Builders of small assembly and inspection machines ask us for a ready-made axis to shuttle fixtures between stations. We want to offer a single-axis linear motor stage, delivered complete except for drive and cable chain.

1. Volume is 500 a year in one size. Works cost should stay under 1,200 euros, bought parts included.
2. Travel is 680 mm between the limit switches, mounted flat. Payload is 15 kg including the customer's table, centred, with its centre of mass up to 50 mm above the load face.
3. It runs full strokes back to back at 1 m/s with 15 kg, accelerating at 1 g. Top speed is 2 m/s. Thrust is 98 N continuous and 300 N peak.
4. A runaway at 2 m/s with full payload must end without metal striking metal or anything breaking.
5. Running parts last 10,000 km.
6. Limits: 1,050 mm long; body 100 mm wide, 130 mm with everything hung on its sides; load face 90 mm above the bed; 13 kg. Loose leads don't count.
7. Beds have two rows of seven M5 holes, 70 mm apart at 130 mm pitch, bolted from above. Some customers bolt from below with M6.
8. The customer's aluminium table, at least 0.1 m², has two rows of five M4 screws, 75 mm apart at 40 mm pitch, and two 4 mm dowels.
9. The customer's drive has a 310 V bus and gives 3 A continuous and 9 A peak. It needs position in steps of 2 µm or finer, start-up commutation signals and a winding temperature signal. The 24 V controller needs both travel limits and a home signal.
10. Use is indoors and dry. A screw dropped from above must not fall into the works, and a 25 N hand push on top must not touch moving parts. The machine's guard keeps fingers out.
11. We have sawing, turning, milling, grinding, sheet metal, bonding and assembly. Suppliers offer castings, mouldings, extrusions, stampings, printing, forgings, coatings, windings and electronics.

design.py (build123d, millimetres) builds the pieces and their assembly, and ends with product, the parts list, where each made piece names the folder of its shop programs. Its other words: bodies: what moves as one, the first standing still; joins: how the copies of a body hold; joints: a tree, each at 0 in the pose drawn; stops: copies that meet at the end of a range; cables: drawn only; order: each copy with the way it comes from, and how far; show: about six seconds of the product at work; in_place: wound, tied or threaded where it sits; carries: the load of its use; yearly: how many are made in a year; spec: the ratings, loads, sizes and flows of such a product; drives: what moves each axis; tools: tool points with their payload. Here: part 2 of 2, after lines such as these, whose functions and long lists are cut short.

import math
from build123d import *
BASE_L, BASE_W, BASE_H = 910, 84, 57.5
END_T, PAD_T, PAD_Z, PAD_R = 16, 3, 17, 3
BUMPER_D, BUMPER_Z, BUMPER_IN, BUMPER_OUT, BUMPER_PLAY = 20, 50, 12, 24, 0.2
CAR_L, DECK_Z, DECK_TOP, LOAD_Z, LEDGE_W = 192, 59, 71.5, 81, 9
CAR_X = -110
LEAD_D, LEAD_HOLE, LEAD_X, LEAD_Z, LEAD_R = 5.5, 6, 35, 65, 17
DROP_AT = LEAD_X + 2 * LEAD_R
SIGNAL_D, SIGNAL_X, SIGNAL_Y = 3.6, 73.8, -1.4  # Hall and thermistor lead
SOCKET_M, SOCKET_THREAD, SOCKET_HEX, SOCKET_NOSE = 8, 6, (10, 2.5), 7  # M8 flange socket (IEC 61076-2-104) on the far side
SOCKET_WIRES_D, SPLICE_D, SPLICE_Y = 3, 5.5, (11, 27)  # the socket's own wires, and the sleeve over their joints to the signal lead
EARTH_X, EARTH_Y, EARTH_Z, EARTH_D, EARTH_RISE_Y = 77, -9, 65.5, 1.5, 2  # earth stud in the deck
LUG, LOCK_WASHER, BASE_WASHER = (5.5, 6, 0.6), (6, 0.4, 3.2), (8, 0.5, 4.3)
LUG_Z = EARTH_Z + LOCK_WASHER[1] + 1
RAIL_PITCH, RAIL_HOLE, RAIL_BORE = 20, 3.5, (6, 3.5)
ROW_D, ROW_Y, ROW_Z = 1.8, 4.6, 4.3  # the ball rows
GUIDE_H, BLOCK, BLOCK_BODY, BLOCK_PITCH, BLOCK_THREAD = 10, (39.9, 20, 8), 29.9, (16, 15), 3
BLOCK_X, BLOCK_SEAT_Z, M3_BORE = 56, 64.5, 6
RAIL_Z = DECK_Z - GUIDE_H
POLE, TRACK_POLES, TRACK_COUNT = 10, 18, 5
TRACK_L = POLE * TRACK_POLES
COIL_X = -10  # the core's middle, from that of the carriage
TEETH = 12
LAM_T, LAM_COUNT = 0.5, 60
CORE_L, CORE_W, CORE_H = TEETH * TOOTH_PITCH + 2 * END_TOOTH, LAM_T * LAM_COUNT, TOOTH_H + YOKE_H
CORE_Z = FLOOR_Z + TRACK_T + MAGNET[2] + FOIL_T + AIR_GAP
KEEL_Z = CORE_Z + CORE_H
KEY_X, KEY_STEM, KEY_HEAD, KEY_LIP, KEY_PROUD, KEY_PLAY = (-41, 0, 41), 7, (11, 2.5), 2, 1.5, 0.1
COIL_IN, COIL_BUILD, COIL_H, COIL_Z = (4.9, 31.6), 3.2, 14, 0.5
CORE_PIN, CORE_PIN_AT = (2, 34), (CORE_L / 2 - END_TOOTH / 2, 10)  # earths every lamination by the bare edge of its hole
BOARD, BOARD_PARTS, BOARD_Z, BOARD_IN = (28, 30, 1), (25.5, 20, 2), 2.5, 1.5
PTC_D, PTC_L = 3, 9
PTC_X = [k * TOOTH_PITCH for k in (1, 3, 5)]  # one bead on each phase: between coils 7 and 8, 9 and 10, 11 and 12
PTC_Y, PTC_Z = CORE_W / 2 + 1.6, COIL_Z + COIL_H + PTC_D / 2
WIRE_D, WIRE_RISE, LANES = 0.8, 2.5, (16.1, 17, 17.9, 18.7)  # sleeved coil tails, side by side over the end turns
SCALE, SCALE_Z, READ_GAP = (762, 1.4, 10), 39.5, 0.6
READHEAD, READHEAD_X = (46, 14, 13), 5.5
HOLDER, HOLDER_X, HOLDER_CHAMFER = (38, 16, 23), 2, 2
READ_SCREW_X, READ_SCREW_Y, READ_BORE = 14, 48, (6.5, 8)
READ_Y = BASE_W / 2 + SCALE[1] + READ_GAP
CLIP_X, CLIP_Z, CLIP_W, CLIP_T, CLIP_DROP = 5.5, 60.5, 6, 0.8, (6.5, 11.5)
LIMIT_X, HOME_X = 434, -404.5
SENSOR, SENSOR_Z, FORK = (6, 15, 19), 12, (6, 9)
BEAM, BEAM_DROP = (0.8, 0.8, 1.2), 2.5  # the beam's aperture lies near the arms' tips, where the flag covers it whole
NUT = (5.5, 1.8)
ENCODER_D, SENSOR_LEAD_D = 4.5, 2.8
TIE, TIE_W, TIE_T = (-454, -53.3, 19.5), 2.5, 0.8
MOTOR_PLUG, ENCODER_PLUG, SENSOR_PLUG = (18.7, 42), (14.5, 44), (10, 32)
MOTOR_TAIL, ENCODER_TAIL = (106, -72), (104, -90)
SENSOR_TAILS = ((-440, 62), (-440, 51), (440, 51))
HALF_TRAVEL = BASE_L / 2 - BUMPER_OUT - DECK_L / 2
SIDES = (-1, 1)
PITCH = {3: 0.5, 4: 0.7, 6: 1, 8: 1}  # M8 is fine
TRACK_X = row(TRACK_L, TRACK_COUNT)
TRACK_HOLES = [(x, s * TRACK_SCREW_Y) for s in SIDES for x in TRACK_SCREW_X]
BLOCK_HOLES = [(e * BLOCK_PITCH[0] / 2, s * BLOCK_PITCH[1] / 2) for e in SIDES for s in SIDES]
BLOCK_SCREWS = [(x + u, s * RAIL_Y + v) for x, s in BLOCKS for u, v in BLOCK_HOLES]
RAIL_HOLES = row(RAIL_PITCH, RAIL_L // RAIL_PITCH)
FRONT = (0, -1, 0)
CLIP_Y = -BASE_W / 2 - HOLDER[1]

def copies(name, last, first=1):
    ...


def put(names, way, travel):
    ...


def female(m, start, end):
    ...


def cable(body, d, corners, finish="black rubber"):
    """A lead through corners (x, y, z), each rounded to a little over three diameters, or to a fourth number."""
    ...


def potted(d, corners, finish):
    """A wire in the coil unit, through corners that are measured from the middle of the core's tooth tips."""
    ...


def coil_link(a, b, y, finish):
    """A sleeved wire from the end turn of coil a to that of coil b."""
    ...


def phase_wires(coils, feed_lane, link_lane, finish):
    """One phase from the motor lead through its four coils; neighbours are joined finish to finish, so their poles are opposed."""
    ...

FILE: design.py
def thermistor_wires(aside):
    """One of the two wires from the signal lead along the three beads, which are in series."""
    x, y = SIGNAL_X - COIL_X + aside, PTC_Y + aside
    return [potted(WIRE_D, corners, "white plastic") for corners in (
        [(x, SIGNAL_Y + SIGNAL_D / 2, PTC_Z), (x, y, PTC_Z), (PTC_X[-1] + PTC_L / 2, y, PTC_Z)],
        *[[(b - PTC_L / 2, y, PTC_Z), (a + PTC_L / 2, y, PTC_Z)] for a, b in zip(PTC_X, PTC_X[1:])])]


def sensor_lead(k, corners):
    x, y = SENSOR_TAILS[k]
    return cable("frame", SENSOR_LEAD_D, [*corners, (x, y, SENSOR_PLUG[0] / 2)])


def track_steps(k, end):
    """A segment takes its north poles and then its south poles, and slides in under the shelves from that end."""
    magnets, holes = copies("Magnet", k * TRACK_POLES, (k - 1) * TRACK_POLES + 1), len(TRACK_HOLES)
    return [{"group": f"track {k}", "steps": [{"put": [f"Track plate-{k}"]}, put(magnets[::2], (0, 0, 1), 10), put(magnets[1::2], (0, 0, 1), 10),
                                             put(f"Magnet cover-{k}", (0, 0, 1), 10)]},
            put(f"@track {k}", (end, 0, 0), BASE_L / 2 - end * TRACK_X[k - 1] + TRACK_L),
            put(copies("Track screw", k * holes, (k - 1) * holes + 1), (0, 0, -1), 15)]


def guide_steps(k):
    """A rail comes with its two blocks on it; they are slid aside for the screws under them."""
    blocks, screws = copies("Guide block", 2 * k, 2 * k - 1), copies("Rail screw", k * len(RAIL_HOLES), (k - 1) * len(RAIL_HOLES) + 1)
    covered = [name for name, x in zip(screws, RAIL_HOLES) if abs(abs(x - CAR_X) - BLOCK_X) < (BLOCK[0] + RAIL_BORE[0]) / 2]
    return [put([f"Guide rail-{k}", *blocks], (0, 0, 1), 20), put([name for name in screws if name not in covered], (0, 0, 1), 20),
            {**put(covered, (0, 0, 1), 20), "aside": {name: [BLOCK_X, 0, 0] for name in blocks}}]


COIL_STEPS = {"group": "coil unit", "steps": [
    {"put": ["Lamination-1"]}, *[put(name, (0, 1, 0), 5) for name in copies("Lamination", LAM_COUNT, 2)],
    put("Core earth pin-1", FRONT, CORE_PIN[1] + 5), put(copies("Coil", TEETH), (0, 0, -1), COIL_H + 5),
    put("Hall board-1", (1, 0, 0), 10), put(copies("Thermistor", 3), (0, 1, 0), 10), {"put": ["Potting-1"], "in_place": "poured"},
    put(copies("Core key", 3), (0, 1, 0), CORE_W + 10)]}
MOVING = {"Carriage": 1, "Guide block": 4, "Block screw": len(BLOCK_SCREWS), "Grease nipple": 4, "Scraper": 4, "Scraper screw": 4,
          "Lamination": LAM_COUNT, "Core key": 3, "Core earth pin": 1, "Coil": TEETH, "Hall board": 1, "Thermistor": 3, "Potting": 1, "Coil screw": 3,
          "Readhead block": 1, "Readhead block screw": 2, "Readhead": 1, "Readhead screw": 2, "Cable clip": 1, "Clip screw": 1, "Flag": 2, "Flag screw": 4,
          "Grommet": 1, "Lock washer": 1, "Earth lug": 1, "Earth screw": 1, "Signal socket": 1, "Motor plug": 1, "Encoder plug": 1}
# U (red), V (yellow) and W (blue) follow each other toward +x, as their Hall latches do.
PHASES = [((7, 8, 2, 1), 3, 0, "red plastic"), ((11, 12, 6, 5), 1, 2, "yellow plastic"), ((10, 9, 3, 4), 0, 1, "blue plastic")]
HELD_Y = CLIP_Y - CLIP_T - LEAD_D / 2
HELD_Z = [CLIP_Z - drop for drop in CLIP_DROP]
TIED_Y = [TIE[1] + s * (SENSOR_LEAD_D + 0.1) / 2 for s in SIDES]
CLEAR_ANODISED = "aluminium"
ENCODER = "magnetic linear encoder, 1 um, 5 V RS-422: readhead and 10 mm adhesive tape"
GUIDE = "miniature linear guide MGN9H, 880 mm black oxide rail with two blocks, preload Z1, class H, with ball retainers and end seals"

product = {
    "name": "Linear motor stage",
    "yearly": 500,
    "pieces": {
        "Base": {"folder": "base", "material": "aluminium 6063-T6", "finish": CLEAR_ANODISED},
        "Cover": {"folder": "cover", "material": "aluminium 6063-T6", "finish": CLEAR_ANODISED},
        "End plate": {"folder": "end_plate", "material": "aluminium 6061-T6", "finish": "black anodised"},
        "Bumper": {"folder": "bumper", "material": "TPU", "finish": "black rubber"},
        "Track plate": {"folder": "track_plate", "material": "mild steel S235", "finish": "zinc steel"},
        "Magnet cover": {"folder": "magnet_cover", "material": "stainless steel 304", "finish": "stainless steel"},
        "Carriage": {"folder": "carriage", "material": "aluminium 6061-T6", "finish": CLEAR_ANODISED},
        "Scraper": {"folder": "scraper", "material": "PA6", "finish": "black plastic"},
        "Grommet": {"folder": "grommet", "material": "rubber NBR", "finish": "black rubber"},
        "Lamination": {"folder": "lamination", "material": "electrical steel M400-50A", "finish": "steel"},
        "Core key": {"folder": "core_key", "material": "steel C45", "finish": "blackened steel"},
        "Hall board": {"folder": "hall_board", "material": "FR4", "finish": "green plastic"},
        "Readhead block": {"folder": "readhead_block", "material": "aluminium 6061-T6", "finish": CLEAR_ANODISED},
        "Flag": {"folder": "flag", "material": "stainless steel 304", "finish": "stainless steel"},
        "Guide rail": {"bought": GUIDE, "finish": "blackened steel", "material": "steel", "grams": 334},
        "Guide block": {"bought": GUIDE, "finish": "steel", "material": "steel", "grams": 26,
                        "threads": [female(3, (x, y, GUIDE_H), (x, y, GUIDE_H - BLOCK_THREAD)) for x, y in BLOCK_HOLES]},
        "Magnet": {"bought": "neodymium block magnet N48SH 30 x 8 x 4, nickel plated, north face marked", "finish": "nickel", "material": "neodymium", "grams": 7.2},
        "Coil": {"bought": "linear motor coil, 104 turns of 0.56 mm self-bonding wire with slot insulation, class F, 2.5 A", "finish": "copper", "material": "copper", "grams": 20},
        "Thermistor": {"bought": "PTC winding thermistor 120 C, one bead of a triple to DIN 44082", "finish": "blue plastic", "material": "plastic", "grams": 0.3},
        "Core earth pin": {"bought": "knurled solder pin 2 x 34, tinned brass", "finish": "tin", "material": "brass", "grams": 0.9},
        "Potting": {"bought": "epoxy potting resin, thermally conductive", "finish": "black plastic", "material": "epoxy", "grams": 70},
        "Scale": {"bought": ENCODER, "finish": "dark grey plastic", "material": "plastic", "grams": 47},
        "Readhead": {"bought": ENCODER, "finish": "black plastic", "material": "aluminium", "grams": 22,
                     "threads": [female(3, (x, READ_Y - READ_SCREW_Y, READHEAD[2] / 2), (x, READ_Y - READ_SCREW_Y, READHEAD[2] / 2 - 7))
                                 for x in (HOLDER_X - READHEAD_X + e * READ_SCREW_X for e in SIDES)]},
        "Sensor": {"bought": f"slotted photo sensor, T type, 6 mm slot, beam {BEAM[0]} x {BEAM[2]} at {BEAM_DROP} mm below the tips, 24 V 15 mA, NPN",
                   "finish": "black plastic", "material": "plastic", "grams": 4},
        "Slot nut": {"bought": "square nut DIN 562 M3", "finish": "zinc steel", "material": "steel", "grams": 0.35, "threads": [female(3, (0, 0, 0), (0, 0, -NUT[1]))]},
        "Grease nipple": {"bought": "flush grease nipple M4, funnel type", "finish": "steel", "material": "steel", "grams": 0.4,
                          "threads": [{"male": True, "d": 4, "pitch": PITCH[4], "from": [0, 0, 0], "to": [0, 0, -4]}]},
        "Cable clip": {"bought": "nylon P-clip for two leads of 4.5 to 5.5 mm", "finish": "black plastic", "material": "PA6", "grams": 0.4},
        "Earth lug": {"bought": "crimp ring lug M3 for 0.5 mm2, tinned", "finish": "tin", "material": "copper", "grams": 0.2},
        "Lock washer": {"bought": "serrated lock washer DIN 6798 A 3.2", "finish": "zinc steel", "material": "steel", "grams": 0.06},
        "Earth screw": {"bought": "ISO7045 M3x6"},
        "Base earth washer": {"bought": "serrated lock washer DIN 6798 A 4.3", "finish": "zinc steel", "material": "steel", "grams": 0.14},
        "Base earth screw": {"bought": "ISO4762 M4x8", "finish": "zinc steel"},
        "Cable tie": {"bought": "nylon cable tie 2.5 mm", "finish": "black plastic", "material": "PA6", "grams": 0.2},
        "Motor plug": {"bought": "keyed M12 power plug, S-coded, 3 pins and PE, 630 V 12 A, shielded, field-wireable", "finish": "black plastic", "material": "plastic", "grams": 18},
        "Signal socket": {"bought": "keyed M8 flange socket, 8 pins, 30 V 1.5 A, shielded, M8x1 fixing thread, with single wires of 0.1 m",
                          "finish": "nickel", "material": "brass", "grams": 4,
                          "threads": [{"male": True, "d": SOCKET_M, "pitch": PITCH[SOCKET_M], "from": [0, 0, 0], "to": [0, 0, -SOCKET_THREAD]}]},
        "Encoder plug": {"bought": "keyed M12 plug, A-coded, 8 pins, shielded", "finish": "black plastic", "material": "plastic", "grams": 10},
        "Sensor plug": {"bought": "keyed M8 plug, 3 pins, 60 V 3 A", "finish": "black plastic", "material": "plastic", "grams": 5},
        "End dowel": {"bought": "ISO2338 3x10"},
        "End screw": {"bought": "ISO4762 M4x25", "finish": "nickel"},  # class 12.9, proof load 8.5 kN: the upper pair takes 5.8 kN each in a crash from top speed
        "Cover screw": {"bought": "ISO10642 M3x10", "finish": "stainless steel"},
        "Track screw": {"bought": "ISO4762 M4x8", "finish": "stainless steel"},
        "Rail screw": {"bought": "ISO4762 M3x8"},
        "Block screw": {"bought": "ISO4762 M3x8"},
        "Coil screw": {"bought": "ISO4762 M4x25"},
        "Scraper screw": {"bought": "ISO4762 M3x8"},
        "Readhead block screw": {"bought": "ISO4762 M3x12", "finish": "stainless steel"},
        "Readhead screw": {"bought": "ISO4762 M3x20", "finish": "stainless steel"},
        "Sensor screw": {"bought": "ISO7045 M3x6", "finish": "stainless steel"},
        "Flag screw": {"bought": "ISO7045 M3x6", "finish": "stainless steel"},
        "Clip screw": {"bought": "ISO7045 M3x6", "finish": "stainless steel"},
    },
    "bodies": {"frame": ["Base-1"], "carriage": [name for piece, count in MOVING.items() for name in copies(piece, count)]},
    # Every screw but the two earth screws is set with medium threadlocker.
    "joins": [
        *[[name, "Base-1", "press"] for name in copies("End dowel", 4)],
        *[[name, f"{plate}-{k // TRACK_POLES + 1}", "glue"] for k, name in enumerate(copies("Magnet", TRACK_POLES * TRACK_COUNT)) for plate in ("Track plate", "Magnet cover")],
        *[[f"Bumper-{k}", f"End plate-{k}", "glue"] for k in (1, 2)],
        ["Scale-1", "Base-1", "glue"],
        *[[f"Lamination-{k}", f"Lamination-{k + 1}", "glue"] for k in range(1, LAM_COUNT)],
        *[[name, "Potting-1", "glue"] for name in ["Lamination-1", f"Lamination-{LAM_COUNT}", *copies("Coil", TEETH), "Hall board-1"]],
        *[[f"Thermistor-{k}", f"Coil-{coil}", "glue"] for k, coil in enumerate((8, 10, 12), 1)],
        *[["Core earth pin-1", f"Lamination-{k}", "press"] for k in (1, LAM_COUNT)],
    ],
    # The range runs from bumper to bumper; the limit switches trip 7 mm before each.
    "joints": [{"name": "x", "type": "slide", "on": "frame", "moves": "carriage", "at": [CAR_X, 0, RAIL_Z + ROW_Z], "axis": [1, 0, 0],
                "range": [-HALF_TRAVEL - CAR_X, HALF_TRAVEL - CAR_X]}],
    "stops": [{"joint": "x", "at": e * HALF_TRAVEL - CAR_X, "between": ["Carriage-1", f"Bumper-{k}"]} for k, e in enumerate(SIDES, 1)],
    # At 98 N the coils lose 60 W, which pass through the core's bare back and the keel to the ledges; the rating holds with the user's table plate (aluminium, 0.1 m2) on them.
    "drives": [{"joint": "x", "by": ["Magnet-34", "Coil-7"], "rated": 98, "peak": 300, "speed": 2000}],
    "tools": [{"on": "Carriage-1", "at": [CAR_X, 0, LOAD_Z], "payload_kg": 15}],
    # Supply: the servo drive and the controller stand in the user's cabinet; the drive has the fuses and the current limit, and the emergency stop works on its torque-off input.
    # 310 V DC bus, 2.5 A rms for 98 N and 8 A rms for the peak of 300 N: drive -> motor plug -> motor lead -> four coils in series a phase -> star point.
    # The motor lead has only U, V, W and PE: 4 x 0.5 mm2 with 600 V ETFE, 1.5 mm each, under a braid and a PUR jacket. PE goes to the core's earth pin and to the carriage's earth stud.
    # The base has its own earth terminal, since the guide carries no earth.
    # 5 V, 25 mA from the drive: signal socket -> its wires, soldered and sleeved one by one in the duct -> signal lead (7 x 0.05 mm2, screened) -> Hall board -> three Hall inputs; three thermistors in series -> their pair in that lead -> the drive's PTC input.
    # 5 V, 60 mA from the drive: encoder plug -> encoder lead -> readhead; A, B and Z pairs to the drive's encoder input.
    # 24 V, 45 mA from the controller: sensor plugs -> sensor leads -> limit, home and limit sensors, each to an input that is on while its beam is clear.
    # There is no brake and no fan.
    "cables": [
        cable("carriage", LEAD_D, [(DROP_AT, 0, CORE_Z + CORE_PIN_AT[1]), (DROP_AT, 0, LEAD_Z, LEAD_R), (LEAD_X, 0, LEAD_Z, LEAD_R), (LEAD_X, HELD_Y, LEAD_Z),
                                   (16, HELD_Y, HELD_Z[0]), (-14.5, HELD_Y, HELD_Z[0]), (-14.5, -85.5, 82.5), (50, -80, 71, 70),
                                   (93, MOTOR_TAIL[1], MOTOR_PLUG[0] / 2), (*MOTOR_TAIL, MOTOR_PLUG[0] / 2)]),
        cable("carriage", SIGNAL_D, [(SIGNAL_X, SIGNAL_Y, CORE_Z + BOARD_Z + BOARD[2]), (SIGNAL_X, SIGNAL_Y, LEAD_Z), (SIGNAL_X, SPLICE_Y[0], LEAD_Z)]),
        cable("carriage", SPLICE_D, [(SIGNAL_X, y, LEAD_Z) for y in SPLICE_Y], "black plastic"),
        cable("carriage", SOCKET_WIRES_D, [(SIGNAL_X, y, LEAD_Z) for y in (SPLICE_Y[1], BASE_W / 2 - SOCKET_THREAD)], "white plastic"),
        cable("carriage", ENCODER_D, [(READHEAD_X + READHEAD[0] / 2, -READ_Y - READHEAD[1] / 2, SCALE_Z), (43, -READ_Y - READHEAD[1] / 2, SCALE_Z),
                                      (43, -75, 53.5), (23, -75, 53.5), (13, HELD_Y, HELD_Z[1]), (-11.5, HELD_Y, HELD_Z[1]), (-11.5, -82, 68.5), (59, -82, 66, 58),
                                      (90, ENCODER_TAIL[1], ENCODER_PLUG[0] / 2), (*ENCODER_TAIL, ENCODER_PLUG[0] / 2)]),
        *[wire for phase in PHASES for wire in phase_wires(*phase)],
        coil_link(1, 4, -LANES[2], "black plastic"), coil_link(4, 5, -LANES[2], "black plastic"),
        *[wire for e in SIDES for wire in thermistor_wires(e * 0.5)],
        # The earth core forks where the motor lead's jacket ends, to the core's pin and to the lug; both tails are drawn apart from it
        potted(EARTH_D, [(DROP_AT - COIL_X, -LEAD_D / 2, CORE_PIN_AT[1]), (DROP_AT - COIL_X, -LANES[1], CORE_PIN_AT[1]),
                         (CORE_PIN_AT[0] + CORE_PIN[0] / 2, -LANES[1], CORE_PIN_AT[1])], "green plastic"),
        cable("carriage", EARTH_D, [(DROP_AT + 2, EARTH_RISE_Y, CORE_Z + CORE_PIN_AT[1]), (EARTH_X, EARTH_RISE_Y, CORE_Z + CORE_PIN_AT[1]),
                                    (EARTH_X, EARTH_RISE_Y, LUG_Z), (EARTH_X, EARTH_Y + LUG[1], LUG_Z)], "green plastic"),
        sensor_lead(0, [(-LIMIT_X, TIED_Y[0], SENSOR_Z), (-441, TIED_Y[0], 9), (-448.5, TIED_Y[0], TIE[2]), (-465, TIED_Y[0], TIE[2]), (-478, -49, 10),
                        (-476, -26, 1.5), (-476, 46, 1.5), (-458, 62, SENSOR_PLUG[0] / 2)]),
        sensor_lead(1, [(HOME_X, TIED_Y[1], SENSOR_Z), (-411, TIED_Y[1], 8.5), (-440, TIED_Y[1], 8.5), (-448.5, TIED_Y[1], TIE[2]), (-463, TIED_Y[1], TIE[2]), (-475, -47, 10),
                        (-473, -26, 1.5), (-473, 44, 1.5), (-461, 51, SENSOR_PLUG[0] / 2)]),
        sensor_lead(2, [(LIMIT_X, TIED_Y[1], SENSOR_Z), (448, -47, 4), (475.5, -47, 1.5), (475.5, 44, 1.5), (461, 51, SENSOR_PLUG[0] / 2)]),
    ],
    "spec": {"grams": 10600,
             "size": [BASE_L + 2 * (END_T + PAD_T), None, None], "volts": 310,
             "work": [{"drive": "x", "by": "motor", "out": "x", "travel": 680, "newtons": 170, "rated": 300}],  # carriage and payload at 1 g, from the peak force
             "loads": [{"on": "Carriage-1", "newtons": 830, "way": [0, 0, -1], "at": [CAR_X + COIL_X, 0, KEEL_Z]},  # the magnets' pull and the payload
                       {"on": "End plate-2", "newtons": 7400, "way": [1, 0, 0], "at": [BASE_L / 2 + BUMPER_IN, 0, BUMPER_Z]}]},  # a crash from top speed
    "carries": [{"on": ["Carriage-1"], "newtons": 150}],
    "order": [
        {"put": ["Base-1"]},
        *guide_steps(1), *guide_steps(2),
        put("Carriage-1", (0, 0, 1), 30), put(copies("Block screw", len(BLOCK_SCREWS)), (0, 0, 1), 25),
        put(copies("Grease nipple", 2), FRONT, 10), put(copies("Grease nipple", 4, 3), (0, 1, 0), 10),
        *[put(copies(name, 2 * k, 2 * k - 1), (e, 0, 0), 20) for k, e in enumerate(SIDES, 1) for name in ("Scraper", "Scraper screw")],
        # The socket is screwed in while its wires are free to turn; the potted signal lead is joined to them afterwards.
        put("Signal socket-1", (0, 1, 0), 15),
        # While there are no magnets in the base, the coil unit slides in from the end and is drawn up to the keel; its motor lead is laid in before it gets its plug.
        COIL_STEPS, {"put": ["@coil unit"], "path": [[0, 0, -2 * KEY_PROUD], [BASE_L / 2 - CAR_X + CAR_L / 2, 0, 0]]}, put(copies("Coil screw", 3), (0, 0, 1), 40),
        *[put(name, (0, 0, 1), 15) for name in ("Grommet-1", "Lock washer-1", "Earth lug-1", "Earth screw-1")],
        # The carriage is parked at the other end while a segment goes in, and rolls only over those that are screwed down.
        *[step for k, end in ((3, 1), (4, 1), (5, 1), (2, -1), (1, -1)) for step in track_steps(k, end)],
        *[put(f"Slot nut-{k}", (-1, 0, 0), 70) for k in (4, 3, 2, 1)], *[put(f"Slot nut-{k}", (1, 0, 0), 40) for k in (5, 6)],
        *[step for k, e in enumerate(SIDES, 1) for step in (
            put(copies("End dowel", 2 * k, 2 * k - 1), (e, 0, 0), 12),
            {"group": f"end {k}", "steps": [{"put": [f"End plate-{k}"]}, put(f"Bumper-{k}", (-e, 0, 0), 25)]},
            put(f"@end {k}", (e, 0, 0), 30), put(copies("End screw", 4 * k, 4 * k - 3), (e, 0, 0), 30))],
        put("Base earth washer-1", (0, 1, 0), 10), put("Base earth screw-1", (0, 1, 0), 15),
        put("Scale-1", FRONT, 10),
        put("Readhead block-1", FRONT, 20), put(copies("Readhead block screw", 2), FRONT, 30),
        put("Readhead-1", FRONT, 20), put(copies("Readhead screw", 2), (0, 0, 1), 45),
        put("Cable clip-1", FRONT, 10), put("Clip screw-1", FRONT, 15),
        put(copies("Flag", 2), FRONT, 15), *[put(name, FRONT, 20) for name in copies("Flag screw", 4)],
        put(copies("Sensor", 3), FRONT, 15), put(copies("Sensor screw", 6), FRONT, 25),
        {"put": ["Cable tie-1"], "in_place": "tied"}, put(["Motor plug-1", "Encoder plug-1", *copies("Sensor plug", 3)], (0, 0, 1), 20),
        put("Cover-1", (0, 0, 1), 15), put(copies("Cover screw", 8), (0, 0, 1), 15),
    ],
    "show": [{"move": {"x": -200}, "seconds": 1}, {"move": {"x": 445}, "seconds": 1.6}, {"move": {"x": 230}, "seconds": 0.7},
             {"move": {"x": 10}, "seconds": 0.7}, {"move": {"x": -225}, "seconds": 0.8}, {"move": {"x": 0}, "seconds": 1}],
}
